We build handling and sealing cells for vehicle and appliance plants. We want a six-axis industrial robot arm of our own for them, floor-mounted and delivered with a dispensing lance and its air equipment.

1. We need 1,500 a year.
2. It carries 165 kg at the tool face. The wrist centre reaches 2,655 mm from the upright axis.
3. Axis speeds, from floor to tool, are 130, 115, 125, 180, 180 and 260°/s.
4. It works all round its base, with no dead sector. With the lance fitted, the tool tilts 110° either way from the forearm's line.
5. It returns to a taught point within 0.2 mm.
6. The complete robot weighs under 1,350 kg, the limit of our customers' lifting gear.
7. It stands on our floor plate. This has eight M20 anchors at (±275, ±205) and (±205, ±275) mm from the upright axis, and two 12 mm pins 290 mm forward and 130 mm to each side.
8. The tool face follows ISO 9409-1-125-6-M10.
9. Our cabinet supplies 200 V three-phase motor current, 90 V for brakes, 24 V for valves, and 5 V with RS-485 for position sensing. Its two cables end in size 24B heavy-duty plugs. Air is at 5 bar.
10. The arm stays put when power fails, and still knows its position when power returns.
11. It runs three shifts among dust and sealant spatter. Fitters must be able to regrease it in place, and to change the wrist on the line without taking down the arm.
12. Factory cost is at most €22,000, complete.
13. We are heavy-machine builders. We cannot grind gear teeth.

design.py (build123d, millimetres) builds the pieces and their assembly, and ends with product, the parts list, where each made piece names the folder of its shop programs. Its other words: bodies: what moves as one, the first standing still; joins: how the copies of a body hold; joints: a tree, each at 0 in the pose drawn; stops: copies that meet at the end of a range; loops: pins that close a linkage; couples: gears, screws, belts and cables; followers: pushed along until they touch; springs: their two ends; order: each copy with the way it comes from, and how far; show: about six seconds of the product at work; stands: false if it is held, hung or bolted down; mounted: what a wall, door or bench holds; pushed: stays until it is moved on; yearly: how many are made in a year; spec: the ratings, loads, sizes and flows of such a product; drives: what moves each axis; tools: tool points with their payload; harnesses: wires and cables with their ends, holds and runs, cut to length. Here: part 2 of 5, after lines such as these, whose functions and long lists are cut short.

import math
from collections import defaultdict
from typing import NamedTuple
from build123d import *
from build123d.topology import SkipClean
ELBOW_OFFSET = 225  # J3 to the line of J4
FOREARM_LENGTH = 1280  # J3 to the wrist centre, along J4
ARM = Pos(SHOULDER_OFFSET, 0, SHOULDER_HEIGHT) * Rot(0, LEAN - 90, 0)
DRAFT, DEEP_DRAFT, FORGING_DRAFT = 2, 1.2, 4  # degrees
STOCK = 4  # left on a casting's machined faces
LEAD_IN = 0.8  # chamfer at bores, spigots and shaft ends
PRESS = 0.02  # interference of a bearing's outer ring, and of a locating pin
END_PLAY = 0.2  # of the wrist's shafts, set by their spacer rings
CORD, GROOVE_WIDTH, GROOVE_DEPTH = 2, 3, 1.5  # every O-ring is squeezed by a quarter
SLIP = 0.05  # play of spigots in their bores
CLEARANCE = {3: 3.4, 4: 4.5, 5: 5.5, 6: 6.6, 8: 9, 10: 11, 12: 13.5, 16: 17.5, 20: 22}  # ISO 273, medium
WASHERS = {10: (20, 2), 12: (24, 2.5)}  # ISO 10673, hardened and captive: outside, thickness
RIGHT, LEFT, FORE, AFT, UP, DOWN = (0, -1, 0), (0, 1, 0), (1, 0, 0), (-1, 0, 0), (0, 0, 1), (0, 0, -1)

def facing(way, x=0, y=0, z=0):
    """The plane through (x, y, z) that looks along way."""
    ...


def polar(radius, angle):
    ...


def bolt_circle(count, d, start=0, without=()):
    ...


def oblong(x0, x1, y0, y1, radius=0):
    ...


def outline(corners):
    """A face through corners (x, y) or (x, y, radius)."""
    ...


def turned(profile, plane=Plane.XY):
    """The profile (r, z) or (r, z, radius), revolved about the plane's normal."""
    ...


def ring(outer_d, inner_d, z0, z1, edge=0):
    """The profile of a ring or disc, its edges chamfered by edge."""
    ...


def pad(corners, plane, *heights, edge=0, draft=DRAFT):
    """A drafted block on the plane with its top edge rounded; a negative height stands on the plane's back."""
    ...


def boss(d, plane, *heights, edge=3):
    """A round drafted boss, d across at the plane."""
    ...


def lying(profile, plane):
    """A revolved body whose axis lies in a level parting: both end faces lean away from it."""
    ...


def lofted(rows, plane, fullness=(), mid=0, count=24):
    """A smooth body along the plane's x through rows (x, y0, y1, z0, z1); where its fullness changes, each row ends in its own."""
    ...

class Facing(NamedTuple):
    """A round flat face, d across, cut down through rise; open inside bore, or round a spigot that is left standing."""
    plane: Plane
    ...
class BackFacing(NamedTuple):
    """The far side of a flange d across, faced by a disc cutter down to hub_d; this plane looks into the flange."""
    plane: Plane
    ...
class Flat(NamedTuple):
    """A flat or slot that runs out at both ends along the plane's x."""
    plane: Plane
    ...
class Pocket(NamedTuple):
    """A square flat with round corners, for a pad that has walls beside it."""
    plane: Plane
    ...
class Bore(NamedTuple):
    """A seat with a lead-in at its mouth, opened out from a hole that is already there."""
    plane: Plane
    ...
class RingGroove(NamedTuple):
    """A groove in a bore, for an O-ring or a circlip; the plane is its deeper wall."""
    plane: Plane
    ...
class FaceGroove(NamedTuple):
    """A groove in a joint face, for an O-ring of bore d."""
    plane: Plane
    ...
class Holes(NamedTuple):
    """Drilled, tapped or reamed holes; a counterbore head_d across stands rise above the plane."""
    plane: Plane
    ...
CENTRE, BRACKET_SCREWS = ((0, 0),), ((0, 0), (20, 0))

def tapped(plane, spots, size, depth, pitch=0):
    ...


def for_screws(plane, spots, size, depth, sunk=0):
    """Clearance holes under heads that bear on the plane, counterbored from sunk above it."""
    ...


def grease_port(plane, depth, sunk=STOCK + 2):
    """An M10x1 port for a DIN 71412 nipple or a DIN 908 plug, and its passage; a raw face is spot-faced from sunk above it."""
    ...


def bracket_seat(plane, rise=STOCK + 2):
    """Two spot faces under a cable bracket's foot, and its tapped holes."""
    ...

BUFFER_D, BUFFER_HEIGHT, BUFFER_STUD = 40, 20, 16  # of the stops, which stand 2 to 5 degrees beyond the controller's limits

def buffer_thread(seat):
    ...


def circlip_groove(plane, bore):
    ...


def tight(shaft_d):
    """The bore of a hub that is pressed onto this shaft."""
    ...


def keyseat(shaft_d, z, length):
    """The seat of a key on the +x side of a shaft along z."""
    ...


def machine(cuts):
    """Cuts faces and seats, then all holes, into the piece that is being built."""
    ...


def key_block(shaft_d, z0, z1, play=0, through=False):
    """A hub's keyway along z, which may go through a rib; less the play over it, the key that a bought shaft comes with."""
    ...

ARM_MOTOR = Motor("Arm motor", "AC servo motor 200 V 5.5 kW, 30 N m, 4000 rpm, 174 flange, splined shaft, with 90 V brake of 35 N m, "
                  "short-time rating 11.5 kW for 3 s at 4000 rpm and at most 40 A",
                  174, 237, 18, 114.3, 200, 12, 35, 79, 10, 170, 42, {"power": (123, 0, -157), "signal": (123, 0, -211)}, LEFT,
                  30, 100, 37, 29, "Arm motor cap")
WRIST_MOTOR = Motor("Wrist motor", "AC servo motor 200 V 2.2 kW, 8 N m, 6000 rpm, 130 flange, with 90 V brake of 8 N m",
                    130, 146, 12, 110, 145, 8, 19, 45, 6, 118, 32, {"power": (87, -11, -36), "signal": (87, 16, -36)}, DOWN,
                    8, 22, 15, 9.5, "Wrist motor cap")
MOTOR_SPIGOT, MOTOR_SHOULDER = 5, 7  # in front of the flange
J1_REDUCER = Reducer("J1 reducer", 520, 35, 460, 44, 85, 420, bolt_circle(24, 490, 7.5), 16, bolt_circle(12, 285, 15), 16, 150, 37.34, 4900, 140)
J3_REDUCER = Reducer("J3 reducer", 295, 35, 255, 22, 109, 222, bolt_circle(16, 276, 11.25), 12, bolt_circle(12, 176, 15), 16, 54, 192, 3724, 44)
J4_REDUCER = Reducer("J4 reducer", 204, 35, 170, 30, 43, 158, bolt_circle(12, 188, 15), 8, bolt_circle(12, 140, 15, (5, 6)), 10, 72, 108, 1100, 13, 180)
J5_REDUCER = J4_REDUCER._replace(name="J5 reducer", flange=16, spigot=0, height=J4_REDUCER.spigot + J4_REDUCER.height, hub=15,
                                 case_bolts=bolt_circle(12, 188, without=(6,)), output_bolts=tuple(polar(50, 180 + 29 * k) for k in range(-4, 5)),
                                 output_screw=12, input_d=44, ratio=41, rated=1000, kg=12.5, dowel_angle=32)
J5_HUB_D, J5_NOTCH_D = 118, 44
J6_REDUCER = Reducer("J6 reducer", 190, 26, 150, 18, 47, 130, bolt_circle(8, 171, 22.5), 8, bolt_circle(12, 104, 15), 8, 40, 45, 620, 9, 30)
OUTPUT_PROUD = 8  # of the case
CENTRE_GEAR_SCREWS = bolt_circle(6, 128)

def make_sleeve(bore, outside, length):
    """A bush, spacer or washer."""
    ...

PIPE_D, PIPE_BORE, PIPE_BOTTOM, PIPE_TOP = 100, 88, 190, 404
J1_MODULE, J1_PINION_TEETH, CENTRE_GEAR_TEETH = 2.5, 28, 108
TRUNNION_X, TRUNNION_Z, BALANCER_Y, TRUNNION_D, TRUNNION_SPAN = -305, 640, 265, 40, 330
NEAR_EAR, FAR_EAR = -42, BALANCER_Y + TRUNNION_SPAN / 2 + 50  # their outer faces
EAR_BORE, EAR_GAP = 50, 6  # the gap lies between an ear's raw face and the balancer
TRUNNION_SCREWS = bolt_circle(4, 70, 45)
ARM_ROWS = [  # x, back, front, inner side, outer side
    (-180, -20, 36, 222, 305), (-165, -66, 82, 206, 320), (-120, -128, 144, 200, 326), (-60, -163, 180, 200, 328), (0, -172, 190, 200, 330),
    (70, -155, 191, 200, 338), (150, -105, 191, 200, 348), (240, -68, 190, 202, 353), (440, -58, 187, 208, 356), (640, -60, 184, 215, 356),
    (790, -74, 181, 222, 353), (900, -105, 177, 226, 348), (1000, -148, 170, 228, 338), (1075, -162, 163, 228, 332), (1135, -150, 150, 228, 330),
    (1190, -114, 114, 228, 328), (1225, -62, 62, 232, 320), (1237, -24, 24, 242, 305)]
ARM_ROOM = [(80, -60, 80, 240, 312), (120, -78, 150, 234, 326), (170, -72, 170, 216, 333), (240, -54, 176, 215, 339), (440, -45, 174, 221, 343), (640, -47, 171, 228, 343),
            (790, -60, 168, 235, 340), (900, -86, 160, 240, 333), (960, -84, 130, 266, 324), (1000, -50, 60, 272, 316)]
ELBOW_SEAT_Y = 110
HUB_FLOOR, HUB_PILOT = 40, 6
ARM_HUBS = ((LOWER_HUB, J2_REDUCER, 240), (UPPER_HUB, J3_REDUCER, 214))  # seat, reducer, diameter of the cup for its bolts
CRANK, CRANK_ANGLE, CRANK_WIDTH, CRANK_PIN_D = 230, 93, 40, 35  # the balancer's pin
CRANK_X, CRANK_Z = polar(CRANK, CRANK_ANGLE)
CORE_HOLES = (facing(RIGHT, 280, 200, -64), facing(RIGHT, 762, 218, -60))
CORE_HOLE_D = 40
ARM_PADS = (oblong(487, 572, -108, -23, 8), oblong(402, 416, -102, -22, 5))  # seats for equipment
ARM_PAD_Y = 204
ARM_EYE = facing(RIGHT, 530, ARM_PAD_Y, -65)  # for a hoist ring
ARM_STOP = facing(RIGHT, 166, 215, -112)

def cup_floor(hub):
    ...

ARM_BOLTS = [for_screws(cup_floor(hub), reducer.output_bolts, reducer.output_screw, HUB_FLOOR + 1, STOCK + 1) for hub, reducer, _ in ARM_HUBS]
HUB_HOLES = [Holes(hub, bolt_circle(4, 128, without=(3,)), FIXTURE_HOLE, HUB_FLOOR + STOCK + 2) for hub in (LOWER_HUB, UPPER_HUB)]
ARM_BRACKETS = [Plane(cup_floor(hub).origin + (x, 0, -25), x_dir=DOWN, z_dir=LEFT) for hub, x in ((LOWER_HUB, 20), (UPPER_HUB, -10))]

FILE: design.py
ARM_CUTS = [
    *[cut for hub, reducer, _ in ARM_HUBS for rim in [hub.offset(HUB_PILOT)] for cut in (Facing(rim, reducer.output_d + 44), Bore(rim, reducer.output_d, HUB_PILOT))],
    *HUB_HOLES,
    *[reducer.dowel_hole(hub) for hub, reducer, _ in ARM_HUBS],
    tapped(ARM_EYE, CENTRE, 12, 24),
    *ARM_BOLTS,
    *[cut for seat in ARM_BRACKETS for cut in bracket_seat(seat)],
    Facing(facing(LEFT, CRANK_X, BALANCER_Y + CRANK_WIDTH / 2, CRANK_Z), 96),
    Facing(facing(RIGHT, CRANK_X, BALANCER_Y - CRANK_WIDTH / 2, CRANK_Z), 96),
    Bore(facing(LEFT, CRANK_X, BALANCER_Y + CRANK_WIDTH / 2, CRANK_Z), CRANK_PIN_D + 4, CRANK_WIDTH + 1),
    *[cut for face in CORE_HOLES for cut in (Facing(face, 66, 20), Bore(face, CORE_HOLE_D, 24, 28))],
]


def lower_arm_body():
    middle = Plane.XZ.offset(-BALANCER_Y)
    lug = [(-90, 100), (CRANK_X - 38, CRANK_Z + 44, 34), (CRANK_X + 38, CRANK_Z + 44, 34), (65, 110)]
    with BuildPart() as body:
        add(lofted(ARM_ROWS, facing(LEFT), (3.5, 7), BALANCER_Y, 44))
        for hub, reducer, _ in ARM_HUBS:
            add(boss(reducer.output_d + 36, hub.offset(-30), 30 + HUB_PILOT + STOCK))
        add(pad(lug, middle, CRANK_WIDTH / 2 - 2, 2 - CRANK_WIDTH / 2, edge=4))
        add(boss(76, facing(LEFT, CRANK_X, BALANCER_Y, CRANK_Z), CRANK_WIDTH / 2 + STOCK, -CRANK_WIDTH / 2 - STOCK))
        for face in CORE_HOLES:
            add(boss(58, face.offset(-10), 10 + STOCK))
        for corners in ARM_PADS:
            add(pad(corners, Plane.XZ.offset(-ARM_PAD_Y - 14), 14, edge=2))
        add(turned([(0, 0), (38, 0), (25.6, 68, 30), (24.4, 102, 8), (0, 102)], ARM_STOP))  # meets a buffer just past each end of J2
    return body.part


def lower_arm_cores():
    with BuildPart() as core:
        add(lofted(ARM_ROOM, facing(LEFT), (3.5, 6), BALANCER_Y + 20))
        for hub, _, cup in ARM_HUBS:
            add(turned([(0, STOCK), (cup / 2 + 2, STOCK, 4), (cup / 2 - 1, 135), (0, 135)], cup_floor(hub)))
        for face in CORE_HOLES:
            add(boss(CORE_HOLE_D - 6, face.offset(-40), 75))
    return [core.solid()]


def make_lower_arm():
    with BuildPart() as arm:
        add(lower_arm_body())
        for core in lower_arm_cores():
            add(core, mode=Mode.SUBTRACT)
        machine(ARM_CUTS)
    return arm.part


# ---------------------------------------------------------------- balancer: x from the trunnions to the crank pin
BALANCER_D, BALANCER_WALL, BALANCER_REAR, BALANCER_FRONT, BALANCER_FLOOR = 286, 12, -150, 274, 258
ROD_D = 40
# Together 57 N/mm: 9.7 kN with the lower arm upright, 22 kN and 5000 N m at its forward limit
SPRING_WIRE = "oil-tempered chrome-silicon wire 54SiCr6, 1800 MPa"
SPRINGS = {"Outer spring": (20, 246, 5), "Middle spring": (16, 194, 6.25), "Inner spring": (12, 150, 8)}  # wire, outside diameter, active coils
SPRING_FREE = 560  # of the outer one
SPRING_BORES = [outside - 2 * wire for wire, outside, _ in SPRINGS.values()]
FLOOR_STEP, PISTON_STEP = 8, 5  # each step centres a spring, and seats the next
GUIDE_SEAT, GUIDE_D, GUIDE_SCREWS = facing(FORE, BALANCER_FRONT - 3), 56, bolt_circle(4, 70, 45)
BUSH_LENGTH, BUSH_FLANGE = 24, 2  # of the trunnions
BALANCER_EYE = tapped(facing(UP, 95, 0, BALANCER_D / 2 + 9), CENTRE, 10, 12)  # for an eye bolt, over the centre of gravity
BALANCER_MOUTH = facing(AFT, BALANCER_REAR)
BALANCER_MOUTH_D = 250
BALANCER_SCREWS = bolt_circle(8, 268, 22.5)
BALANCER_DRAIN = Holes(facing(DOWN, -62, 0, -BALANCER_D / 2 - 18), CENTRE, 6, 32)  # it vents the case too
BALANCER_CUTS = [
    Facing(BALANCER_MOUTH, BALANCER_D + 8, 230, 12),
    Bore(BALANCER_MOUTH, BALANCER_MOUTH_D, 34, 240),
    tapped(BALANCER_MOUTH, BALANCER_SCREWS, 8, 16),
    Facing(GUIDE_SEAT, 92, 44),
    Bore(GUIDE_SEAT, GUIDE_D, GUIDE_SEAT.origin.X - BALANCER_FLOOR + 3 * FLOOR_STEP + 1, 46),
    tapped(GUIDE_SEAT, GUIDE_SCREWS, 6, 14),
    *[cut for way in (LEFT, RIGHT) for face in [facing(way).offset(TRUNNION_SPAN / 2)] for cut in (Facing(face, 96, rise=8), Bore(face, TRUNNION_D + 4, BUSH_LENGTH + 1))],
]


def balancer_case_body():
    r, end = BALANCER_D / 2, TRUNNION_SPAN / 2 + STOCK
    with BuildPart() as body:
        add(lying([(0, BALANCER_REAR - 6), (r, BALANCER_REAR - 6), (r, BALANCER_FRONT, 24), (0, BALANCER_FRONT)], facing(FORE)))
        add(lying([(0, -end), (40, -end), (56, -120), (56, 120), (40, end), (0, end)], facing(LEFT)))
        add(boss(44, BALANCER_DRAIN.plane.offset(-30), 30, edge=6))
        add(boss(32, BALANCER_EYE.plane.offset(-14), 14))
    return body.part


def balancer_case_cores():
    r, mouth = BALANCER_D / 2 - BALANCER_WALL, BALANCER_MOUTH_D / 2 - STOCK
    steps = [(bore / 2 - 2.5, BALANCER_FLOOR - FLOOR_STEP * (k + up)) for k, bore in enumerate(SPRING_BORES) for up in (0, 1)]
    eye = GUIDE_D / 2 - STOCK
    return [lying([(0, BALANCER_REAR - 80), (mouth, BALANCER_REAR - 80), (mouth, BALANCER_REAR + 26), (r, BALANCER_REAR + 40), (r, BALANCER_FLOOR, 6),
                    *steps, (eye, steps[-1][1]), (eye, BALANCER_FRONT + 60), (0, BALANCER_FRONT + 60)], facing(FORE))]


def make_balancer_case():
    with BuildPart() as case:
        add(balancer_case_body())
        for core in balancer_case_cores():
            add(core, mode=Mode.SUBTRACT)
        machine([*BALANCER_CUTS, BALANCER_DRAIN, BALANCER_EYE])
    return case.part


LID_RIM, LID_HEIGHT, LID_WALL = 14, 44, 10
LID_BOLTS = for_screws(facing(UP, z=LID_RIM - 3), BALANCER_SCREWS, 8, LID_RIM, 16)
LID_PLUGS = tapped(facing(UP, z=LID_HEIGHT - 2), ((0, 0), (0, 55)), 10, LID_WALL + 2, 1)._replace(head_d=26, rise=3)  # to grease the springs by
LID_CUTS = [Facing(facing(DOWN), BALANCER_D + 8, 220), LID_BOLTS, LID_PLUGS]


def balancer_lid_body():
    r = BALANCER_D / 2
    return turned([(0, -STOCK), (r, -STOCK), (r - 1, LID_RIM, 4), (r - 18, LID_RIM + 2, 4), (r - 34, LID_HEIGHT, 16), (0, LID_HEIGHT)])


def balancer_lid_cores():
    r = BALANCER_D / 2
    return [turned([(0, -30), (r - 31, -30), (r - 28, -STOCK), (r - 41, LID_HEIGHT - LID_WALL, 8), (0, LID_HEIGHT - LID_WALL)])]


def make_balancer_lid():
    with BuildPart() as lid:
        add(balancer_lid_body())
        add(balancer_lid_cores(), mode=Mode.SUBTRACT)
        machine(LID_CUTS)
    return lid.part


# ---------------------------------------------------------------- elbow casing: origin on J3, parted across the gearbox
GEARBOX_REAR, GEARBOX_FRONT, GEARBOX_PARTING, J6_MOTOR_X = 135, 240, 170, 100
WRIST_MODULE, WRIST_PINION_TEETH, WRIST_WHEEL_TEETH = 2.5, 40, 68
MOTOR_SPACING = WRIST_MODULE * (WRIST_PINION_TEETH + WRIST_WHEEL_TEETH) / 2
GEARBOX_OUTLINE = [(208, -72, 26), (208, 72, 26), (85, 130, 70), (-85, 130, 70), (-208, 72, 26), (-208, -72, 26), (-85, -130, 70), (85, -130, 70)]
ELBOW_CHEEK = [(-82, 147, 110), (-160, 66, 150), (-160, -66, 150), (-66, -160, 150), (80, -160, 120), (160, -90, 90), (236, 70, 90), (236, 147)]
GUSSET = [(75, -75), (75, 125), (-120, 125), (-110, 90, 20), (-30, 20, 60), (-30, -66, 14)]
# The haunch joins cheek and gearbox, under the wrist motors and round the screws of J3
HAUNCH_FRONT = [(-108, 170), (-102, 100, 30), (-20, 76, 40), (105, 60, 30), (160, 132, 30), (160, 170)]
HAUNCH_BLEND = [(30, 152), (131, 134, 16), (131, 180), (30, 180)]  # from the side: taken off both, so that they sweep up into the gearbox
HAUNCH_PLAN = [(180, -125), (142, -112, 20), (100, -30, 60), (84, 85, 30), (112, 156, 20), (180, 175)]
HAUNCH_ARCH_D = 310
ELBOW_POCKETS = [(42, facing(RIGHT, 176, 160, 101), 130), (34, facing(AFT, 220, 238, 216), 49)]  # diameter, mouth, depth: in the thick places
J3_SEAT = facing(LEFT, 0, ELBOW_SEAT_Y)
J3_MOTOR_SEAT = Plane(facing(RIGHT, 0, 50).location * Rot(0, 0, -30))  # turned so that its cables rise behind the side plate
ELBOW_CHEEK_Y, ELBOW_CHEEK_HALF = 80, 25  # its middle, and half of its thickness
WRIST_MOTOR_SEATS = {"J4": facing(AFT, GEARBOX_REAR, MOTOR_SPACING, ELBOW_OFFSET), "J5": facing(AFT, GEARBOX_REAR, -MOTOR_SPACING, ELBOW_OFFSET),
                     "J6": facing(AFT, J6_MOTOR_X, 0, ELBOW_OFFSET)}
MOTOR_PAD = WRIST_MOTOR.square
HORN = oblong(195, 292, -50, 25, 10)  # on the gearbox's far end: it carries the two buffers of J3, which meet the lower arm
J3_STOP_SEATS = [facing(AFT, GEARBOX_REAR, BALANCER_Y, 200),
                 Plane(Pos(GEARBOX_PARTING, BALANCER_Y, ELBOW_OFFSET + HORN[0][1]) * Rot(0, -DRAFT, 0) * facing(DOWN, 21).location)]
FOREARM_SEAT = facing(FORE, GEARBOX_FRONT, 0, ELBOW_OFFSET)
FOREARM_SPIGOT_D, FOREARM_SPIGOT_PLAY = 186, 0.25
FOREARM_SEAL = FaceGroove(FOREARM_SEAT, 193)
FOREARM_SCREWS = bolt_circle(12, 216, 15, (0, 5, 6, 11))
DECK = facing(UP, 188, 0, 354)  # the seat for equipment
DECK_SCREWS = tuple((x, y) for x in (-22, 22) for y in (-50, 50))
J3_CASE_BOLTS = for_screws(facing(RIGHT, 0, ELBOW_CHEEK_Y - ELBOW_CHEEK_HALF + 2), J3_REDUCER.case_bolts, 12, 55, 4)._replace(head_d=WASHERS[12][0] + 2)
REGULATOR_SEAT = facing(FORE, GEARBOX_PARTING + 12, 10, -20)
REGULATOR_SCREWS = ((26, -22), (26, 22))
ELBOW_PORTS = [*[Plane(J3_MOTOR_SEAT.location * Pos(*spot)) for spot in ((0, 104), (0, -104))],
               facing(RIGHT, 186, -205, ELBOW_OFFSET + 32), facing(RIGHT, 186, -205, ELBOW_OFFSET - 32)]
ELBOW_CUTS = [
    Facing(J3_SEAT, 302, 230),
    Bore(J3_SEAT, J3_REDUCER.body_d, 24, 230),
    Facing(J3_MOTOR_SEAT, 252, 90),
    Bore(J3_MOTOR_SEAT, ARM_MOTOR.spigot_d, 8, 100),
    tapped(J3_MOTOR_SEAT, ARM_MOTOR.bolts, 12, 25),
    J3_CASE_BOLTS,
    Facing(FOREARM_SEAT, 256, 170),
    Bore(FOREARM_SEAT, FOREARM_SPIGOT_D, 25, 176),
    FOREARM_SEAL,
    tapped(FOREARM_SEAT, FOREARM_SCREWS, 12, 26),
    Facing(REGULATOR_SEAT, 88),
    tapped(REGULATOR_SEAT, REGULATOR_SCREWS, 6, 12),
    *[cut for seat in WRIST_MOTOR_SEATS.values()
      for cut in (Pocket(seat, MOTOR_PAD + 1, 5), Bore(seat, WRIST_MOTOR.spigot_d, 32, 100), tapped(seat, WRIST_MOTOR.bolts, 8, 16))],
    Facing(J3_STOP_SEATS[0], BUFFER_D + 4),
    buffer_thread(J3_STOP_SEATS[0]),
    Flat(DECK, 130, 190, 10),
    tapped(DECK, DECK_SCREWS, 10, 18),
    *[grease_port(port, 40) for port in ELBOW_PORTS],
]


def cheek_and_haunch():
    with BuildPart() as web:
        add(pad(HAUNCH_FRONT, facing(FORE, GEARBOX_PARTING), -105))
        extrude(outline(HAUNCH_PLAN), ELBOW_OFFSET, mode=Mode.INTERSECT)
        for ends in ((-200, ELBOW_CHEEK_Y - ELBOW_CHEEK_HALF), (ELBOW_SEAT_Y + STOCK, 200)):
            add(turned(ring(HAUNCH_ARCH_D, 0, *ends), facing(LEFT)), mode=Mode.SUBTRACT)
        add(pad(HAUNCH_FRONT, facing(FORE, GEARBOX_PARTING), 50, edge=10))
        add(pad(ELBOW_CHEEK, Plane.XZ.offset(-ELBOW_CHEEK_Y), ELBOW_CHEEK_HALF, -ELBOW_CHEEK_HALF, edge=8))
        extrude(Plane.XZ * outline(HAUNCH_BLEND), 200, both=True, mode=Mode.SUBTRACT)
    return web.solid()


def elbow_casing_body():
    parting = facing(FORE, GEARBOX_PARTING, 0, ELBOW_OFFSET)
    front, rear = GEARBOX_FRONT - GEARBOX_PARTING, GEARBOX_REAR - GEARBOX_PARTING + 3
    with BuildPart() as body:
        add(pad(GEARBOX_OUTLINE, parting, front - 6, edge=18))
        add(pad(GEARBOX_OUTLINE, parting, rear, edge=3))
        add(boss(250, parting, front + STOCK))
        for x, spread in ((GEARBOX_REAR, MOTOR_SPACING), (J6_MOTOR_X, 0)):
            height = GEARBOX_PARTING - x
            root = MOTOR_PAD / 2 + height * math.tan(math.radians(DRAFT))
            add(pad(oblong(-spread - root, spread + root, -root, root, 10), parting, -height - STOCK))
        add(pad(HORN, parting, 46, GEARBOX_REAR - GEARBOX_PARTING - STOCK, edge=3))
        add(pad(oblong(-72, 72, 90, DECK.origin.Z - ELBOW_OFFSET + 6, 8), parting, 58, -24, edge=3))
        add(boss(J3_REDUCER.flange_d + 1, facing(LEFT, 0, ELBOW_CHEEK_Y), ELBOW_SEAT_Y - ELBOW_CHEEK_Y + STOCK))
        add(boss(244, facing(RIGHT, 0, ELBOW_CHEEK_Y), ELBOW_CHEEK_Y - J3_MOTOR_SEAT.origin.Y + STOCK))
        add(pad(GUSSET, facing(FORE, GEARBOX_PARTING), 15, -15, edge=5))
        add(cheek_and_haunch())
        add([boss(*pocket, edge=10) for pocket in ELBOW_POCKETS], mode=Mode.SUBTRACT)
    return body.part


def elbow_casing_cores():
    """The gear room of the wrist drives, and the room round the input of J3."""
    with BuildPart() as gears:
        with BuildSketch(facing(FORE, 166, 0, ELBOW_OFFSET)) as room:
            Circle(95)
            with Locations((-MOTOR_SPACING, 0), (MOTOR_SPACING, 0)):
                Circle(58)
            fillet(room.vertices().filter_by(lambda corner: abs(corner.Y) > 1), 70)
        extrude(amount=52)
        fillet(gears.faces().filter_by(Plane.YZ).edges(), 5)
        add(turned([(0, 60), (49, 60), (51, 100), (51, 200), (89, 200), (89, 246), (87, 290), (0, 290)], facing(FORE, 0, 0, ELBOW_OFFSET)))
        for y in (-MOTOR_SPACING, MOTOR_SPACING):
            add(turned([(0, 90), (49, 90), (51, 130), (51, 170), (0, 170)], facing(FORE, 0, y, ELBOW_OFFSET)))
    return [gears.solid(), turned([(0, -70), (51, -70), (51, -24), (123, -24, 3), (123, 10), (0, 10)], J3_SEAT)]


def make_elbow_casing():
    with BuildPart() as casing:
        add(elbow_casing_body())
        for core in elbow_casing_cores():
            add(core, mode=Mode.SUBTRACT)
        machine([*ELBOW_CUTS, buffer_thread(J3_STOP_SEATS[1])])
    return casing.part


# ---------------------------------------------------------------- forearm: along x, measured from J3
FOREARM_D, FOREARM_WALL, FOREARM_END, FOREARM_FLANGE_D, FOREARM_FLANGE = 142, 12, 1000, 244, 20
FOREARM_BOSSES = (588, 761)  # for equipment
J4_SEAT = facing(FORE, FOREARM_END)
TUBE_BEARING_X, TUBE_BEARING_WIDTH = 241, 18
TUBE_CIRCLIP = circlip_groove(facing(AFT, TUBE_BEARING_X), 90)
TUBE_SEAL = Bore(facing(FORE, FOREARM_END - 70), 72, 8, 60)  # in a web that keeps the wrist's grease out of the forearm
FOREARM_BOLTS = for_screws(facing(FORE, GEARBOX_FRONT + FOREARM_FLANGE), FOREARM_SCREWS, 12, FOREARM_FLANGE)
FOREARM_PORT = facing(UP, FOREARM_END - 42, 0, 110)
FOREARM_CUTS = [
    Facing(facing(AFT, GEARBOX_FRONT - 6), 200, 76, 10),
    Facing(facing(AFT, GEARBOX_FRONT), FOREARM_FLANGE_D + 10, rise=14, spigot=FOREARM_SPIGOT_D - FOREARM_SPIGOT_PLAY),
    Bore(facing(AFT, GEARBOX_FRONT - 6), TUBE_CIRCLIP.bore - PRESS, TUBE_BEARING_X + TUBE_BEARING_WIDTH - GEARBOX_FRONT + 6, 78),
    TUBE_CIRCLIP,
    Facing(J4_SEAT, 220, 140, 10),
    Bore(J4_SEAT, J4_REDUCER.body_d, 33, 150),
    Facing(TUBE_SEAL.plane, 90, 60),
    TUBE_SEAL,
    tapped(J4_SEAT, J4_REDUCER.case_bolts, 8, 18),
    BackFacing(facing(AFT, GEARBOX_FRONT + FOREARM_FLANGE), FOREARM_FLANGE_D, 192),
    for_screws(facing(AFT, GEARBOX_FRONT), FOREARM_SCREWS, 12, FOREARM_FLANGE + 1),
    *[cut for x in FOREARM_BOSSES for face in [facing(UP, x, 0, FOREARM_D / 2 + 11)] for cut in (Facing(face, 44), tapped(face, CENTRE, 8, 12))],
    Facing(FOREARM_PORT, 52),
    grease_port(FOREARM_PORT, 50, 0),
]


def forearm_body():
    r, root = FOREARM_D / 2, GEARBOX_FRONT
    with BuildPart() as body:
        add(lying([(0, root - 11), (97, root - 11), (94, root + FOREARM_FLANGE + 4, 30), (r + 2, root + 85, 160), (r, FOREARM_END - 88, 90), (103, FOREARM_END - 42, 20),
                   (103, FOREARM_END + 5), (0, FOREARM_END + 5)], facing(FORE)))
        add(lying(ring(FOREARM_FLANGE_D, 0, root - 5, root + FOREARM_FLANGE + 5), facing(FORE)))
        for x in FOREARM_BOSSES:
            add(boss(36, facing(UP, x, 0, r - 8), 19 + STOCK))
        add(boss(44, FOREARM_PORT.offset(-28), 28 + STOCK))
    return body.part


def forearm_cores():
    r, root, web = FOREARM_D / 2 - FOREARM_WALL, GEARBOX_FRONT, TUBE_SEAL.plane.origin.X + STOCK
    return [lying([(0, root - 70), (40, root - 70), (40, root + 26), (75, root + 26, 6), (r + 2, root + 82, 100), (r, web - 51, 100), (65, web - 16, 6),
                    (31.5, web - 16), (31.5, web), (79, web, 20), (79, FOREARM_END + 70), (0, FOREARM_END + 70)], facing(FORE))]


def make_forearm():
    with BuildPart() as forearm:
        add(forearm_body())
        for core in forearm_cores():
            add(core, mode=Mode.SUBTRACT)
        machine(FOREARM_CUTS)
    return forearm.part


# ---------------------------------------------------------------- wrist housing: origin at the wrist centre, parted on z = 0
WRIST_ROOT = FOREARM_END + J4_REDUCER.height - FOREARM_LENGTH
SIDE_MODULE, SIDE_PINION_TEETH, SIDE_WHEEL_TEETH = 2, 30, 80
CROSS_X = -SIDE_MODULE * (SIDE_PINION_TEETH + SIDE_WHEEL_TEETH) / 2  # the bevel gears' cross shafts
DRUM_X, DRUM_LENGTH, DRUM_D, DRUM_INNER = -20, 262, 238, -72  # at the joint it is drawn out round the reducer's flange, behind the round face
J5_SEAT = facing(RIGHT, 0, -117)  # the reducer and the cover both lie on this face
GEAR_ROOM_END = -170
CROSS_CAP = facing(LEFT, CROSS_X, 47)
BEVEL_ROOM_D, BEVEL_CORE_D = 68, 70  # bored, and as cast round the mitre gears, 3.5 clear of their teeth
CAP_LENGTH, CAP_SINK, CAP_SEAL_D = 12, 7, 67.5  # a bearing cap lies sunk in its bore, in an O-ring and behind a circlip
NECK_BEARINGS, NECK_BEARING_WIDTH = (54, 80), 15  # behind the apex of the mitre gears
CROSS_BEARINGS, CROSS_BEARING_WIDTH = (56, 110), 7  # beside it
NECK_CIRCLIP = circlip_groove(facing(AFT, CROSS_X - NECK_BEARINGS[1] - NECK_BEARING_WIDTH), BEVEL_ROOM_D)  # takes the thrust of the mitre gears
INNER_CROSS_SEAT, OUTER_CROSS_SEAT = facing(LEFT, CROSS_X, -CROSS_BEARINGS[0]), facing(RIGHT, CROSS_X, -CROSS_BEARINGS[1] - CROSS_BEARING_WIDTH)
WRIST_SEAL = FaceGroove(facing(AFT, WRIST_ROOT), 90)
NECK_ROWS = [  # x, y from and to, z from and to, fullness above and below
    (-226, -58, 58, -58, 58, 2, 2), (-200, -58, 58, -58, 58, 2, 2), (-180, -61, 56, -58, 58, 2, 2), (-163, -78, 53, -59, 59, 2.3, 2.3),
    (-151, -103, 52, -60, 60, 2.4, 2.4), (-140, -124, 50, -61, 61, 2.4, 2.4), (-120, -142, 47, -62, 62, 2.4, 2.4), (-100, -142, 38, -59, 59, 2.4, 2.4),
    (-84, -134, 14, -46, 46, 2.4, 2.4)]
BEND_LIMIT = 125
HAND_ROOM = [(0, 66), (26, 66), (98, 123, 11), (98, 170), (0, 170)]  # drum and neck are scooped for the hand, from one end of J5 to the other
SADDLE = [(10, DRUM_INNER, 200), (-84, -58, 16), (-92, -30), (-160, -30)]  # from above: the drum's inner face rises into the neck
SADDLE_BACK = [(0, -180), (155, -180), (155, -106), (97, -29), (0, -29)]  # about J5: it tapers inside this cone
COVER_SCREW_PLACES = [(radius, way * angle) for radius, angle in ((115, 45), (115, 108), (134, 150)) for way in (1, -1)]  # about J5
COVER_SCREWS, COVER_LUG_D = tuple(polar(*place) for place in COVER_SCREW_PLACES), 16
COVER_DOWELS = ((-72, 96), (-72, -96))
WRIST_FLANGE_D, WRIST_FLANGE = 170, 13
WRIST_BOLTS = for_screws(facing(FORE, WRIST_ROOT + WRIST_FLANGE), J4_REDUCER.output_bolts, J4_REDUCER.output_screw, WRIST_FLANGE)


def cap_seat(cap, face_d):
    """The bore of a bearing cap whose outer face lies on this plane; its shoulder lets a mitre gear pass."""
    mouth = cap.offset(CAP_SINK)
    return [Facing(mouth, face_d, 50, 10), Bore(mouth, BEVEL_ROOM_D, CAP_SINK + CAP_LENGTH, 58), Facing(cap.offset(-CAP_LENGTH - 8), BEVEL_ROOM_D - 3, 56, 8),
            RingGroove(cap.offset(-(CAP_LENGTH + GROOVE_WIDTH) / 2), BEVEL_ROOM_D), circlip_groove(cap, BEVEL_ROOM_D)]


WRIST_CUTS = [
    Facing(facing(AFT, WRIST_ROOT - 4), WRIST_FLANGE_D + 10, 50, 10),
    Bore(facing(AFT, WRIST_ROOT - 4), J4_REDUCER.output_d, 4, 56),
    Bore(facing(AFT, WRIST_ROOT), BEVEL_ROOM_D, CROSS_X - NECK_BEARINGS[0] - WRIST_ROOT, 58),
    Facing(facing(AFT, CROSS_X - NECK_BEARINGS[0] + 9), BEVEL_ROOM_D - 4, 56, 9),  # lets the mitre gear pass
    NECK_CIRCLIP,
    WRIST_SEAL,
    BackFacing(facing(AFT, WRIST_ROOT + WRIST_FLANGE), WRIST_FLANGE_D, 118, 8),
    for_screws(WRIST_SEAL.plane, J4_REDUCER.output_bolts, J4_REDUCER.output_screw, WRIST_FLANGE + 1),
    J4_REDUCER.dowel_hole(WRIST_SEAL.plane)._replace(depth=WRIST_FLANGE + 1),
    Facing(J5_SEAT, DRUM_LENGTH - 2 * DRUM_X + 6, 156, 8),
    Bore(J5_SEAT, J5_REDUCER.body_d, J5_REDUCER.height - J5_REDUCER.flange - OUTPUT_PROUD + 1, 158),
    tapped(J5_SEAT, J5_REDUCER.case_bolts, 8, 17),
    Bore(OUTER_CROSS_SEAT, 42 - PRESS, CROSS_BEARING_WIDTH, 34),
    tapped(J5_SEAT, COVER_SCREWS, 6, 12),
    Holes(J5_SEAT, COVER_DOWELS, 6, 8, "ream"),
    *cap_seat(CROSS_CAP, 90),
    Facing(INNER_CROSS_SEAT, 51, 30),
    Bore(INNER_CROSS_SEAT, 42 - PRESS, CROSS_BEARING_WIDTH, 34),
]


def drum_root():
    """The ring that carries the J5 reducer, with its saddle and a lug for each of the cover's two front screws."""
    face, lug, reach = J5_SEAT.offset(STOCK + 1), COVER_LUG_D / 2, DRUM_D / 2 + 5
    joint, (rear, inner) = face.origin.Y + 0.2, SADDLE[-1]
    with BuildPart() as root:
        with BuildSketch(face):
            with Locations((DRUM_X, 0)):
                Ellipse(DRUM_LENGTH / 2, DRUM_D / 2)
            for x, z in COVER_SCREWS[:2]:
                top = z + math.copysign(lug, z)
                add(outline([(x - 30, z / 2), (x + lug + 2, z / 2), (x + lug, top, lug), (x - 30, top)]))
        extrude(amount=joint - inner - 2)
        add(pad([(rear, joint), (reach, joint), (reach, DRUM_INNER), *SADDLE], Plane.XY, reach, -reach, draft=1.1), mode=Mode.INTERSECT)
        add(turned(SADDLE_BACK, facing(LEFT)), mode=Mode.INTERSECT)
    return root.solid()

def wrist_housing_body():
    mouth = CROSS_CAP.origin.Y + CAP_SINK + STOCK
    with BuildPart() as body:
        add(lofted(NECK_ROWS, Plane.XY, count=24))
        split(bisect_by=J5_SEAT.offset(-4), keep=Keep.BOTTOM)
        add(drum_root())
        revolve(Rot(0, -BEND_LIMIT, 0) * outline([(along, -r, *corner) for r, along, *corner in HAND_ROOM]), Axis.Y, 2 * BEND_LIMIT, mode=Mode.SUBTRACT)
        add([Rot(0, way * BEND_LIMIT, 0) * turned(HAND_ROOM, facing(FORE)) for way in (1, -1)], mode=Mode.SUBTRACT)
        add(lying(ring(WRIST_FLANGE_D, 0, WRIST_ROOT - 9, WRIST_ROOT + WRIST_FLANGE + STOCK), facing(FORE)))
        add(lying([(0, -100), (38.5, -100), (38.5, -50), (42, -42), (42, mouth), (0, mouth)], facing(LEFT, CROSS_X)))
    return body.part


def wrist_housing_cores():
    out, room, throat = J5_SEAT.origin.Y - 55, BEVEL_CORE_D / 2, BEVEL_ROOM_D / 2 - STOCK
    seat, inner = J5_REDUCER.body_d / 2 - 3.5, INNER_CROSS_SEAT.origin.Y + STOCK
    with BuildPart() as core:
        add(lying(ring(2 * seat, 0, out, -56), facing(LEFT)))
        add(lying([(0, out + 4), (36, out + 4), (36, out + 34), (18, out + 36), (18, inner), (26, inner), (room, -37), (room, 26), (throat, 31),
                   (throat, 95), (0, 95)], facing(LEFT, CROSS_X)))
        add(lying([(0, WRIST_ROOT - 50), (throat, WRIST_ROOT - 50), (throat, CROSS_X - 49), (room - 0.2, CROSS_X - 43),
                   (room - 0.2, CROSS_X - 5), (0, CROSS_X - 5)], facing(FORE)))
    return [core.solid()]


def make_wrist_housing():
    with BuildPart() as housing:
        add(wrist_housing_body())
        for core in wrist_housing_cores():
            add(core, mode=Mode.SUBTRACT)
        machine(WRIST_CUTS)
    return housing.part


# The cover is a cup over the reducer's flange and the side gears; its origin lies on J5, in the joint face
COVER_HEIGHT, COVER_DEPTH, COVER_FLANGE, COVER_FLUTE_D = 69, J5_SEAT.origin.Y - GEAR_ROOM_END, 15, 28
COVER_RIM = (DRUM_X - DRUM_LENGTH / 2, DRUM_X + DRUM_LENGTH / 2, -DRUM_D / 2, DRUM_D / 2)
COVER_ROWS = [(-STOCK, *COVER_RIM), (10, -150.5, 110.2, -118.2, 118.2), (26, -150, 108.5, -117, 117),
              (52, -149, 93, -113, 113), (63, -143, 83, -107, 107), (COVER_HEIGHT, -128, 68, -95, 95)]
COVER_FLUTES = [polar(radius + COVER_FLUTE_D / 4, angle) for radius, angle in COVER_SCREW_PLACES]  # down its side, to the screws' heads
COVER_BEARINGS = [facing(DOWN, x, 0, COVER_DEPTH) for x in (0, CROSS_X)]
COVER_BOLTS = for_screws(facing(UP, z=COVER_FLANGE), COVER_SCREWS, 6, COVER_FLANGE + 1, 3)
COVER_PORT = facing(UP, -30, 0, COVER_HEIGHT - 2)
COVER_CUTS = [
    Facing(facing(DOWN, DRUM_X), DRUM_LENGTH + 22, 160),
    *[cut for seat in COVER_BEARINGS for cut in (Facing(seat, 48, rise=STOCK), Bore(seat, 28 - PRESS, 8))],
    Holes(facing(DOWN, z=COVER_DEPTH + 9), ((0, 0), (CROSS_X, 0)), 0, 0, head_d=22, rise=1),  # clear of the inner rings
    Holes(facing(DOWN), tuple((x, -y) for x, y in COVER_DOWELS), 6, 9, "ream"),
    COVER_BOLTS,
    grease_port(COVER_PORT, COVER_HEIGHT - COVER_DEPTH),
]


def wrist_cover_body():
    flute, ledge = COVER_FLUTE_D / 2, COVER_FLANGE + 2
    with BuildPart() as body:
        add(lofted(COVER_ROWS, Plane.ZX, (2, 2), count=16))
        add([boss(COVER_LUG_D + 1, facing(UP, *spot, -STOCK), STOCK + ledge + 1, edge=0) for spot in COVER_SCREWS[:2]])
        for spot in COVER_FLUTES:
            add(turned([(0, ledge), (flute, ledge, 1), (flute + 2, COVER_HEIGHT), (0, COVER_HEIGHT)], facing(UP, *spot)), mode=Mode.SUBTRACT)
    return body.part


def wrist_cover_cores():
    flange, wheel, floor = J5_REDUCER.flange_d / 2 + 2, SIDE_MODULE * SIDE_WHEEL_TEETH / 2 + 5, COVER_DEPTH + 1
    pinion = SIDE_MODULE * SIDE_PINION_TEETH / 2 + 4
    with BuildPart() as core:
        add(turned([(0, -30), (flange + 1, -30), (flange, 26, 2), (wheel + 3, 34, 6), (wheel, floor, 3), (0, floor)]))
        add(turned([(0, -30), (pinion + 2, -30), (pinion, floor, 3), (0, floor)], facing(UP, CROSS_X)))
        with BuildSketch(Plane.XY.offset(-30)):
            with Locations((-31, 0)):
                Ellipse(112, 92)
            with Locations(*COVER_FLUTES):
                Circle(COVER_FLUTE_D / 2 + 9, mode=Mode.SUBTRACT)
        extrude(amount=30 + floor, taper=DEEP_DRAFT)
        add([boss(42, seat.offset(-1), STOCK, edge=1) for seat in COVER_BEARINGS], mode=Mode.SUBTRACT)
    return [core.solid()]


def make_wrist_cover():
    with BuildPart() as cover:
        add(wrist_cover_body())
        add(wrist_cover_cores(), mode=Mode.SUBTRACT)
        machine(COVER_CUTS)
    return cover.part


# ---------------------------------------------------------------- hand housing: carries J6 along x, parted on z = 0
HAND_HUB_D, HAND_HALF = 126, 45
J6_SEAT = facing(FORE, 148)
HAND_CAP = facing(LEFT, 0, 56)
HAND_BOLTS = for_screws(HAND_CAP.offset(CAP_SINK), J5_REDUCER.output_bolts, J5_REDUCER.output_screw, HAND_CAP.origin.Y + CAP_SINK + HAND_HALF + 1)
STUB_BEARING_D = 62
HAND_SEAL = FaceGroove(facing(RIGHT, 0, -HAND_HALF), CAP_SEAL_D)
HAND_CUTS = [
    Facing(facing(RIGHT, 0, -HAND_HALF - 3), HAND_HUB_D + 8, 20, 8),
    Bore(facing(RIGHT, 0, -HAND_HALF - 3), J5_HUB_D, 3, 30),
    HAND_SEAL,
    J5_REDUCER.dowel_hole(HAND_SEAL.plane),
    *cap_seat(HAND_CAP, HAND_HUB_D + 8),
    HAND_BOLTS,
    Facing(J6_SEAT, 202, 130, 10),
    Bore(J6_SEAT, J6_REDUCER.body_d, 20, 120),
    tapped(J6_SEAT, J6_REDUCER.case_bolts, 8, 16),
    Facing(facing(FORE, 66), STUB_BEARING_D + 3, 50, 30),
    Bore(facing(FORE, 66), STUB_BEARING_D - PRESS, 22, 52),
    Facing(facing(FORE, 35), STUB_BEARING_D - 2, 50, 9),  # lets the mitre gear pass
]


def hand_housing_body():
    face = J6_SEAT.origin.X + 5
    with BuildPart() as body:
        add(lying(ring(HAND_HUB_D, 0, -HAND_HALF - 3 - STOCK, HAND_CAP.origin.Y + CAP_SINK + STOCK), facing(LEFT)))
        add(lying([(0, 30), (42, 30), (42, 84, 20), (95, 126, 8), (95, face), (0, face)], facing(FORE)))
    return body.part


def hand_housing_cores():
    room, throat, cap, face = 33, STUB_BEARING_D / 2 - STOCK, BEVEL_ROOM_D / 2 - STOCK, J6_SEAT.origin.X  # the room is 3.5 clear of the mitre gears' teeth
    with BuildPart() as core:
        add(lying([(0, -90), (throat, -90), (throat, -38), (room + 1, -32), (room + 1, 36), (cap, 41), (cap, 102), (0, 102)], facing(LEFT)))
        add(lying([(0, 5), (room, 5), (room, 33), (throat, 39), (throat, 80), (33, 92), (62, 122), (71, face - 16),
                   (71, face + 50), (0, face + 50)], facing(FORE)))
    return [core.solid()]


def make_hand_housing():
    with BuildPart() as housing:
        add(hand_housing_body())
        for core in hand_housing_cores():
            add(core, mode=Mode.SUBTRACT)
        machine(HAND_CUTS)
    return housing.part


# ---------------------------------------------------------------- turned pieces
def stepped(start, outside, bore=(), lead_in=LEAD_IN):
    """The profile of a turned piece from its lands (diameter, end), with a lead-in on every outer corner."""
    top, floor = outside[-1][1], bore[-1][1] if bore else start

    def side(lands, way):
        points, z = [], start
        for k, (d, end) in enumerate(lands):
            steps = [way * (d - lands[i][0]) if 0 <= i < len(lands) else d * (i < 0 or end == top) for i in (k - 1, k + 1)]
            first, last = (min(lead_in, step / 4) for step in steps)
            points += [(d / 2 - way * first, z), (d / 2, z + first)] if first > 0 else [(d / 2, z)]
            points += [(d / 2, end - last), (d / 2 - way * last, end)] if last > 0 else [(d / 2, end)]
            z = end
        return points
    return side(outside, 1) + [(0, top), (0, floor)] * (floor < top) + side(bore, -1)[::-1]


def ground_tube(seat_d, bore, start, first, second, end):
    """The profile of a drawn tube whose ends are ground 1 smaller, as far as its first and second shoulder."""
    r = seat_d / 2
    return [(bore / 2, start), (r, start), (r, first), (r + 0.5, first), (r + 0.5, second), (r, second), (r, end), (bore / 2, end)]


class Turning(NamedTuple):
    profile: list
    cuts: list = []
    ground: tuple = ()  # the diameters of the seats that are ground last


def make_turning(turning):
    with BuildPart() as piece:
        with BuildSketch(Plane.XZ):
            Polygon(*turning.profile, align=None)
        revolve(axis=Axis.Z)
        machine(turning.cuts)
    return piece.part


class Sleeve(NamedTuple):
    shaft_d: int
    outside: float
    start: float
    rib: tuple  # from, to
    rib_d: float
    end: float

    @property
    def bore(self):
        return [(tight(self.shaft_d), self.rib[0]), (self.rib_d, self.rib[1]), (self.shaft_d + 0.03, self.end)]

    def section(self, stock=0):
        """Its mouth is wide enough to pick up the shaft's free end."""
        r, mouth, (seat, rib, guide) = self.outside / 2, 2 * LEAD_IN, (d / 2 - stock for d, _ in self.bore)
        return [(r - LEAD_IN, self.start), (r, self.start + LEAD_IN), (r, self.end - mouth), (r - mouth, self.end), (guide + mouth, self.end),
                (guide, self.end - mouth), (guide, self.rib[1]), (rib, self.rib[1]), (rib, self.rib[0]), (seat, self.rib[0]),
                (seat, self.start + LEAD_IN), (seat + LEAD_IN, self.start)]


def make_drive_sleeve(sleeve):
    with BuildPart() as piece:
        add(turned(sleeve.section()))
        add(key_block(sleeve.shaft_d, sleeve.start, sleeve.end, through=True), mode=Mode.SUBTRACT)
    return piece.part


CABLE_PIPE = Turning(stepped(PIPE_BOTTOM, [(PIPE_D + 0.09, PIPE_TOP)], [(PIPE_BORE, PIPE_TOP)]))
CAP_PORT = facing(UP, z=8)  # the outlet for old grease; its thread also takes a puller
BEARING_CAP = Turning(stepped(-CAP_LENGTH, [(BEVEL_ROOM_D - 2 * SLIP, 0), (36, CAP_PORT.origin.Z)], [(28 - PRESS, -4), (22, -2)]),
                      [tapped(CAP_PORT, CENTRE, 10, 13, 1)])

# The wrist's drive shafts lie along z, measured from J3 or from the apex of their mitre gears
APEX = FOREARM_LENGTH + CROSS_X
J5_RIB, J6_RIB = (118, 122), (146, 150)  # of the sleeves that join the wrist's two inputs to the forearm's shafts
J4_TUBE_END, J5_TUBE_END, J6_SHAFT_END = FOREARM_END - 1, APEX - J5_RIB[1] - 1, APEX - J6_RIB[1] - 1
J5_TUBE_START, J5_TUBE_BORE, STEADY_DEPTH, STEADY_APPROACH = 172, 27, 162, 150
J4_TUBE = Turning(ground_tube(55, 44, 208, TUBE_BEARING_X + TUBE_BEARING_WIDTH, TUBE_SEAL.plane.origin.X - 12, J4_TUBE_END),
                  [keyseat(55, 222, 20), keyseat(55, J4_TUBE_END - 13, 20)], (55,))
# Two sealed bearings in the J5 tube steady the J6 shaft. Together these whirl at 7000 rpm; the shaft runs at 5200, and the tube at 3300.
J5_TUBE_MOUTHS = (facing(DOWN, z=J5_TUBE_START), facing(UP, z=J5_TUBE_END))
STEADY_SEATS = [Facing(mouth.offset(-STEADY_DEPTH), 28 - PRESS, rise=STEADY_DEPTH - STEADY_APPROACH) for mouth in J5_TUBE_MOUTHS]
STEADY_WAYS = [Holes(mouth, CENTRE, 28.5, STEADY_APPROACH) for mouth in J5_TUBE_MOUTHS]
J5_TUBE = Turning(ground_tube(40, J5_TUBE_BORE, J5_TUBE_START, 206, J5_TUBE_END - 30, J5_TUBE_END),
                  [keyseat(40, J5_TUBE_START + 10, 16), keyseat(40, J5_TUBE_END - 13, 20), *STEADY_WAYS, *STEADY_SEATS], (40,))
J6_SHAFT = Turning(ring(15, 0, J6_MOTOR_X + WRIST_MOTOR.shaft + 1, J6_SHAFT_END), [keyseat(15, 159, 16), keyseat(15, J6_SHAFT_END - 11, 16)])
NEEDLE_SEAT_D = 23 - PRESS
J5_NECK_SHAFT = Turning(stepped(35, [(30, NECK_BEARINGS[0]), (40, NECK_BEARINGS[0] + NECK_BEARING_WIDTH + END_PLAY), (46, NECK_BEARINGS[1]), (40, J5_RIB[0])],
                                [(19, 54), (NEEDLE_SEAT_D, 68), (25, J5_RIB[0] - 7), (28, J5_RIB[0])]), [keyseat(30, 45, 16), keyseat(40, 108, 16)],
                        (30, 40, NEEDLE_SEAT_D))
J6_NECK_SHAFT = Turning(stepped(16, [(15, 34), (17, J5_RIB[0] - 7), (15, J6_RIB[0])]), [keyseat(15, 25, 14), keyseat(15, 135, 16)], (15, 17))
# Each sleeve is pressed onto the wrist's input as far as its rib, and slides over the forearm's shaft
J5_SLEEVE = Sleeve(40, 52, NECK_BEARINGS[1] + NECK_BEARING_WIDTH + 3, J5_RIB, 25, 149)
J6_SLEEVE = Sleeve(15, 26, J5_RIB[1] + 2, J6_RIB, 11, 173)
SIDE_GEARS, SIDE_GEAR_WIDTH = (135, 152), 14  # where the teeth of J5 and of J6 begin
SIDE_HUB_END, SIDE_SHAFT_END = -GEAR_ROOM_END - 1 - END_PLAY, 7.5 - GEAR_ROOM_END
CROSS_TUBE_END = SIDE_GEARS[0] + SIDE_GEAR_WIDTH
CROSS_TUBE = Turning(stepped(35, [(30, CROSS_BEARINGS[0] - 2), (33, CROSS_BEARINGS[0]), (30, CROSS_TUBE_END)], [(19, CROSS_TUBE_END)]),
                     [keyseat(30, 45, 16), keyseat(30, CROSS_TUBE_END - 9, 14)], (30,))
CROSS_SHAFT = Turning(stepped(-42.5, [(15, -16), (17, SIDE_GEARS[1]), (15, SIDE_SHAFT_END)]), [keyseat(15, -25, 14), keyseat(15, SIDE_GEARS[1] + 8, 14)], (15,))
THROUGH_SHAFT = Turning(stepped(-51.5, [(15, -23), (17, SIDE_GEARS[1]), (15, SIDE_SHAFT_END)]), [keyseat(15, -33, 16), CROSS_SHAFT.cuts[1]], (15,))
J6_STUB = Turning(stepped(23, [(15, 43), (35, 58), (40, 64), (22, 130 - END_PLAY), (15, 160)]), [keyseat(15, 33, 16), keyseat(15, 145, 22)], (15, 35))

# The balancer's inside
FORK_LENGTH, FORK_NOSE, FORK_WIDTH, FORK_HEIGHT, FORK_THROAT = 100, 28, 80, 55, 66
ROD_LENGTH, PISTON_THICKNESS, PISTON_D = 421, 14, 246
CRANK_PIN_AT = (ARM * Pos(CRANK_X, BALANCER_Y, CRANK_Z)).position
TRUNNION_AT = Vector(TRUNNION_X, BALANCER_Y, TRUNNION_Z)
BALANCER = Pos(TRUNNION_AT) * Rot(0, -math.degrees(math.atan2(CRANK_PIN_AT.Z - TRUNNION_Z, CRANK_PIN_AT.X - TRUNNION_X)), 0)
PIN_DISTANCE = (CRANK_PIN_AT - TRUNNION_AT).length
PISTON_X = PIN_DISTANCE - FORK_LENGTH - ROD_LENGTH
SPRING_LENGTHS = {name: [length - k * (FLOOR_STEP + PISTON_STEP) for length in (SPRING_FREE, BALANCER_FLOOR - PISTON_X)]
                  for k, name in enumerate(SPRINGS)}  # free, and fitted
# The guide carries the rod in two bushes, three diameters apart, behind a wiper
GUIDE_LENGTH, GUIDE_FLANGE, ROD_BUSH, WIPER = 153, 12, 30, 7
GUIDE_BUSHES = (-GUIDE_LENGTH, GUIDE_FLANGE - WIPER - ROD_BUSH)
GUIDE_BOLTS = for_screws(facing(UP, z=5), GUIDE_SCREWS, 6, 6, GUIDE_FLANGE - 5)
ROD_GUIDE = Turning(stepped(-GUIDE_LENGTH, [(GUIDE_D - 3, -40), (GUIDE_D - SLIP, 0), (88, GUIDE_FLANGE)],
                            [(ROD_D + 4, GUIDE_BUSHES[0] + ROD_BUSH), (ROD_D + 2, GUIDE_BUSHES[1]), (ROD_D + 4, GUIDE_FLANGE - WIPER), (ROD_D + 10, GUIDE_FLANGE)]),
                    [GUIDE_BOLTS])
BALANCER_ROD = Turning(ring(ROD_D, 0, 0, ROD_LENGTH), [tapped(facing(DOWN), CENTRE, 16, 34), tapped(facing(UP, z=ROD_LENGTH), CENTRE, 16, 34)])
PISTON = Turning(stepped(-PISTON_THICKNESS, [(PISTON_D, 0), *[(bore - 3, PISTON_STEP * k) for k, bore in enumerate(SPRING_BORES, 1)]],
                         [(CLEARANCE[16], 0), (ROD_D + 0.1, 3 * PISTON_STEP)]))
# The three pins are hardened and ground, and greased through their middles
CRANK_PIN_LENGTH = FORK_WIDTH - 0.3  # so that its end screw clamps it in the fork
CRANK_PORT, TRUNNION_PORT = facing(UP, z=8), facing(UP, z=14)
CRANK_PIN = Turning(stepped(-CRANK_PIN_LENGTH, [(CRANK_PIN_D - SLIP, 0), (46, CRANK_PORT.origin.Z)]),
                    [tapped(facing(DOWN, z=-CRANK_PIN_LENGTH), CENTRE, 10, 25), grease_port(CRANK_PORT, 48, 0),
                     Holes(facing(LEFT, 0, CRANK_PIN_D / 2 + 0.1, 4 - FORK_WIDTH / 2), CENTRE, 4, CRANK_PIN_D / 2 - 2)], (CRANK_PIN_D - SLIP,))
TRUNNION_BOLTS = for_screws(facing(UP, z=5), TRUNNION_SCREWS, 8, 6, 9)


def trunnion(ear):
    """Its shoulder bears on the bush's flange, and locates the balancer."""
    shoulder = TRUNNION_SPAN / 2 + BUSH_FLANGE + END_PLAY - abs(ear - BALANCER_Y)
    tip, top = shoulder - BUSH_FLANGE - BUSH_LENGTH + 1, TRUNNION_PORT.origin.Z
    half = math.ceil((top - tip) / 2) + 1
    return Turning(stepped(tip, [(TRUNNION_D - SLIP, shoulder), (EAR_BORE - SLIP, 0), (94, top)]),
                   [TRUNNION_BOLTS, grease_port(TRUNNION_PORT, half, 0), Holes(facing(DOWN, z=tip), CENTRE, 10, half)],
                   (TRUNNION_D - SLIP, EAR_BORE - SLIP))


NEAR_TRUNNION, FAR_TRUNNION = trunnion(NEAR_EAR), trunnion(FAR_EAR)
FORK_BOLT = for_screws(facing(FORE, -FORK_THROAT - 17), CENTRE, 16, 18, 18)
FORK_CUTS = [
    *[Flat(facing(way, -30).offset(FORK_WIDTH / 2), 120, FORK_HEIGHT + 10) for way in (LEFT, RIGHT)],
    Flat(facing(AFT, -FORK_LENGTH), FORK_WIDTH, FORK_HEIGHT + 10),
    Flat(Plane((-FORK_THROAT, 0, 0), x_dir=UP, z_dir=FORE), FORK_HEIGHT + 2, CRANK_WIDTH + 2, FORK_THROAT + FORK_NOSE + 1),
    FORK_BOLT,
    *[Bore(facing(way).offset(FORK_WIDTH / 2), CRANK_PIN_D, 21) for way in (LEFT, RIGHT)],
]


def make_spring(name):
    wire, outside, _ = SPRINGS[name]
    return make_sleeve(outside - 2 * wire, outside, SPRING_LENGTHS[name][1])


def make_flanged_bush():
    r = TRUNNION_D / 2
    with BuildPart() as bush:
        add(turned([(r, -BUSH_LENGTH), (r + 2, -BUSH_LENGTH), (r + 2, 0), (r + 6.5, 0), (r + 6.5, BUSH_FLANGE), (r, BUSH_FLANGE)]))
    return bush.part


def rod_fork_body():
    side, gap, high = FORK_WIDTH / 2 + STOCK, CRANK_WIDTH / 2 + 1 - STOCK, FORK_HEIGHT / 2
    half = [(-FORK_LENGTH - STOCK, 26, 8), (-70, side, 20), (FORK_NOSE, side, 6)]
    with BuildPart() as body:
        add(pad([*((x, -y, radius) for x, y, radius in half), *half[::-1]], Plane.XY, high, edge=3, draft=FORGING_DRAFT))
        add(pad(oblong(STOCK - FORK_THROAT, 2 * FORK_NOSE, -gap, gap, 3), Plane.XY, high + 1, draft=-FORGING_DRAFT), mode=Mode.SUBTRACT)
        mirror(about=Plane.XY)
    return body.part


def make_rod_fork():
    with BuildPart() as fork:
        add(rod_fork_body())
        machine(FORK_CUTS)
    return fork.part


# ---------------------------------------------------------------- gears
PRESSURE_ANGLE = 20
BACKLASH, MITRE_BACKLASH = 0.05, 0.1  # off each tooth


class Spur(NamedTuple):
    module: float
    teeth: int
    start: float
    width: float
    bore: list  # lands (diameter, end)
    shaft_d: int = 0  # keyed to a shaft of this size
    hub_before: list = []
    hub_after: list = []
    cuts: list = []

    @property
    def face(self):
        start = self.hub_before[-1][1] if self.hub_before else self.start
        return start, start + self.width

    @property
    def profile(self):
        return stepped(self.start, [*self.hub_before, (self.module * (self.teeth + 2), self.face[1]), *self.hub_after], self.bore)


class Mitre(NamedTuple):
    module: float
    teeth: int
    front: float  # from the apex
    back: float
    hub_d: float
    shaft_d: int
    toe: float = 0.74  # where the teeth begin, as a share of the cone


CENTRE_GEAR_BOLTS = for_screws(facing(UP, z=16), CENTRE_GEAR_SCREWS, 8, 17, 10)
J1_PINION = Spur(J1_MODULE, J1_PINION_TEETH, MOTOR_SHOULDER, 31, [(tight(35), 80), (46, 127)], 35, hub_before=[(56, 96)])
CENTRE_GEAR = Spur(J1_MODULE, CENTRE_GEAR_TEETH, -3, 29, [(J1_REDUCER.input_d + SLIP, 0), (108, 26)], cuts=[CENTRE_GEAR_BOLTS])
J4_PINION = Spur(WRIST_MODULE, WRIST_PINION_TEETH, MOTOR_SHOULDER, 20, [(tight(19), 46), (32, 78)], 19, hub_before=[(46, 58)])
J5_PINION = Spur(WRIST_MODULE, WRIST_PINION_TEETH, MOTOR_SHOULDER, 20, [(tight(19), 46), (32, 56)], 19, hub_before=[(46, 36)])
J4_WHEEL = Spur(WRIST_MODULE, WRIST_WHEEL_TEETH, 194, 18, [(62 - PRESS, 206), (tight(55), TUBE_BEARING_X)], 55, hub_after=[(76, 232), (66, TUBE_BEARING_X)])
J5_WHEEL = Spur(WRIST_MODULE, WRIST_WHEEL_TEETH, J5_TUBE_START, 18, [(tight(40), J4_WHEEL.start)], 40, hub_after=[(50, J4_WHEEL.start)])
J5_SIDE_PINION = Spur(SIDE_MODULE, SIDE_PINION_TEETH, CROSS_BEARINGS[1] + CROSS_BEARING_WIDTH + END_PLAY, SIDE_GEAR_WIDTH, [(tight(30), CROSS_TUBE_END)], 30,
                      hub_before=[(39, SIDE_GEARS[0])])
J5_SIDE_WHEEL = Spur(SIDE_MODULE, SIDE_WHEEL_TEETH, SIDE_GEARS[0], SIDE_GEAR_WIDTH, [(tight(35), CROSS_TUBE_END)], 35)
J6_SIDE_PINION, J6_SIDE_WHEEL = (Spur(SIDE_MODULE, teeth, SIDE_GEARS[1], SIDE_GEAR_WIDTH, [(tight(15), SIDE_HUB_END)], 15, hub_after=[(28, SIDE_HUB_END)])
                                 for teeth in (SIDE_PINION_TEETH, SIDE_WHEEL_TEETH))
OUTER_MITRE = Mitre(2, 30, 25, NECK_BEARINGS[0], 44, 30)
INNER_MITRE = Mitre(2, 20, 16, 34, 28, 15, 0.7)  # 1040 MPa on its flanks at J6's peak
HAND_MITRE = Mitre(2, 28, 23, 43, 36, 15)


def flank(module, teeth, backlash=BACKLASH):
    """Radius and half angle (degrees) of an involute tooth, from root to tip."""
    pitch, pressure = module * teeth / 2, math.radians(PRESSURE_ANGLE)
    base, root, tip = pitch * math.cos(pressure), pitch - 1.25 * module, pitch + module

    def half_angle(radius):
        roll = math.acos(min(base / radius, 1))
        return math.degrees((math.pi * module / 2 - backlash) / (2 * pitch) + math.tan(pressure) - pressure - math.tan(roll) + roll)
    start = max(base, root)
    radii = [root] * (root < base) + [start + (tip - start) * k / 4 for k in range(5)]
    return [(radius, half_angle(radius)) for radius in radii]


def make_spur(gear):
    """A tooth and the keyway lie on +x."""
    half_pitch = 180 / gear.teeth
    side = [polar(radius, angle - half_pitch) for radius, angle in flank(gear.module, gear.teeth)]
    with BuildSketch() as gap:
        with BuildLine():
            for points in (side, [(x, -y) for x, y in side]):
                ThreePointArc(points[-5], points[-3], points[-1])
                Polyline((side[0][0], 0), *points[:-4])
                Polyline(points[-1], (points[-1][0] + 1, points[-1][1] * 1.2), (points[-1][0] + 1, 0))
        make_face()
    with BuildPart() as wheel:
        add(turned(gear.profile))
        with BuildSketch(Plane.XY.offset(gear.face[0] - 1)):
            with PolarLocations(0, gear.teeth, half_pitch):
                add(gap.sketch)
        extrude(amount=gear.width + 2, mode=Mode.SUBTRACT)
        if gear.shaft_d:
            add(key_block(gear.shaft_d, gear.start, gear.bore[-1][1]), mode=Mode.SUBTRACT)
        machine(gear.cuts)
    return wheel.part


def make_mitre(gear):
    """Apex at the origin, hub toward +z; a tooth and the keyway lie on +x."""
    pitch, slant, toe = gear.module * gear.teeth / 2, math.sqrt(0.5), gear.toe
    side = [((radius - pitch / slant) * slant, angle / slant) for radius, angle in flank(gear.module, gear.teeth / slant, MITRE_BACKLASH)]
    side = [(pitch * (pitch + out) / (pitch - out), angle) for out, angle in (side[0], side[-4], side[-3], side[-1])]
    tooth = [(radius, -angle) for radius, angle in side] + side[::-1]
    rim = [polar(radius, angle + 360 * k / gear.teeth) for k in range(gear.teeth) for radius, angle in tooth]
    deep = 2 * gear.module
    with BuildPart() as mitre:
        for share in (0.6, 1.2):
            with BuildSketch(Plane.XY.offset(pitch * share)):
                Polygon(*[(x * share, y * share) for x, y in rim], align=None)
        loft(ruled=True)
        add(turned([(0, gear.front), (2 * pitch * toe - gear.front, gear.front), ((pitch + deep) * toe, (pitch - deep) * toe),
                    (pitch + deep, pitch - deep), (pitch - gear.module, pitch + gear.module), (0, pitch + gear.module)]), mode=Mode.INTERSECT)
        add(turned(ring(gear.hub_d, 0, pitch, gear.back, 0.5)))
        Hole(tight(gear.shaft_d) / 2, depth=2 * gear.back)
        add(key_block(gear.shaft_d, 0, gear.back), mode=Mode.SUBTRACT)
    return mitre.part


COUPLING_SCREW = Holes(facing(AFT, -19, 0, 28), CENTRE, 6, 10, "tap", pitch=1, passage=10)
SET_SCREW_LENGTH = 8
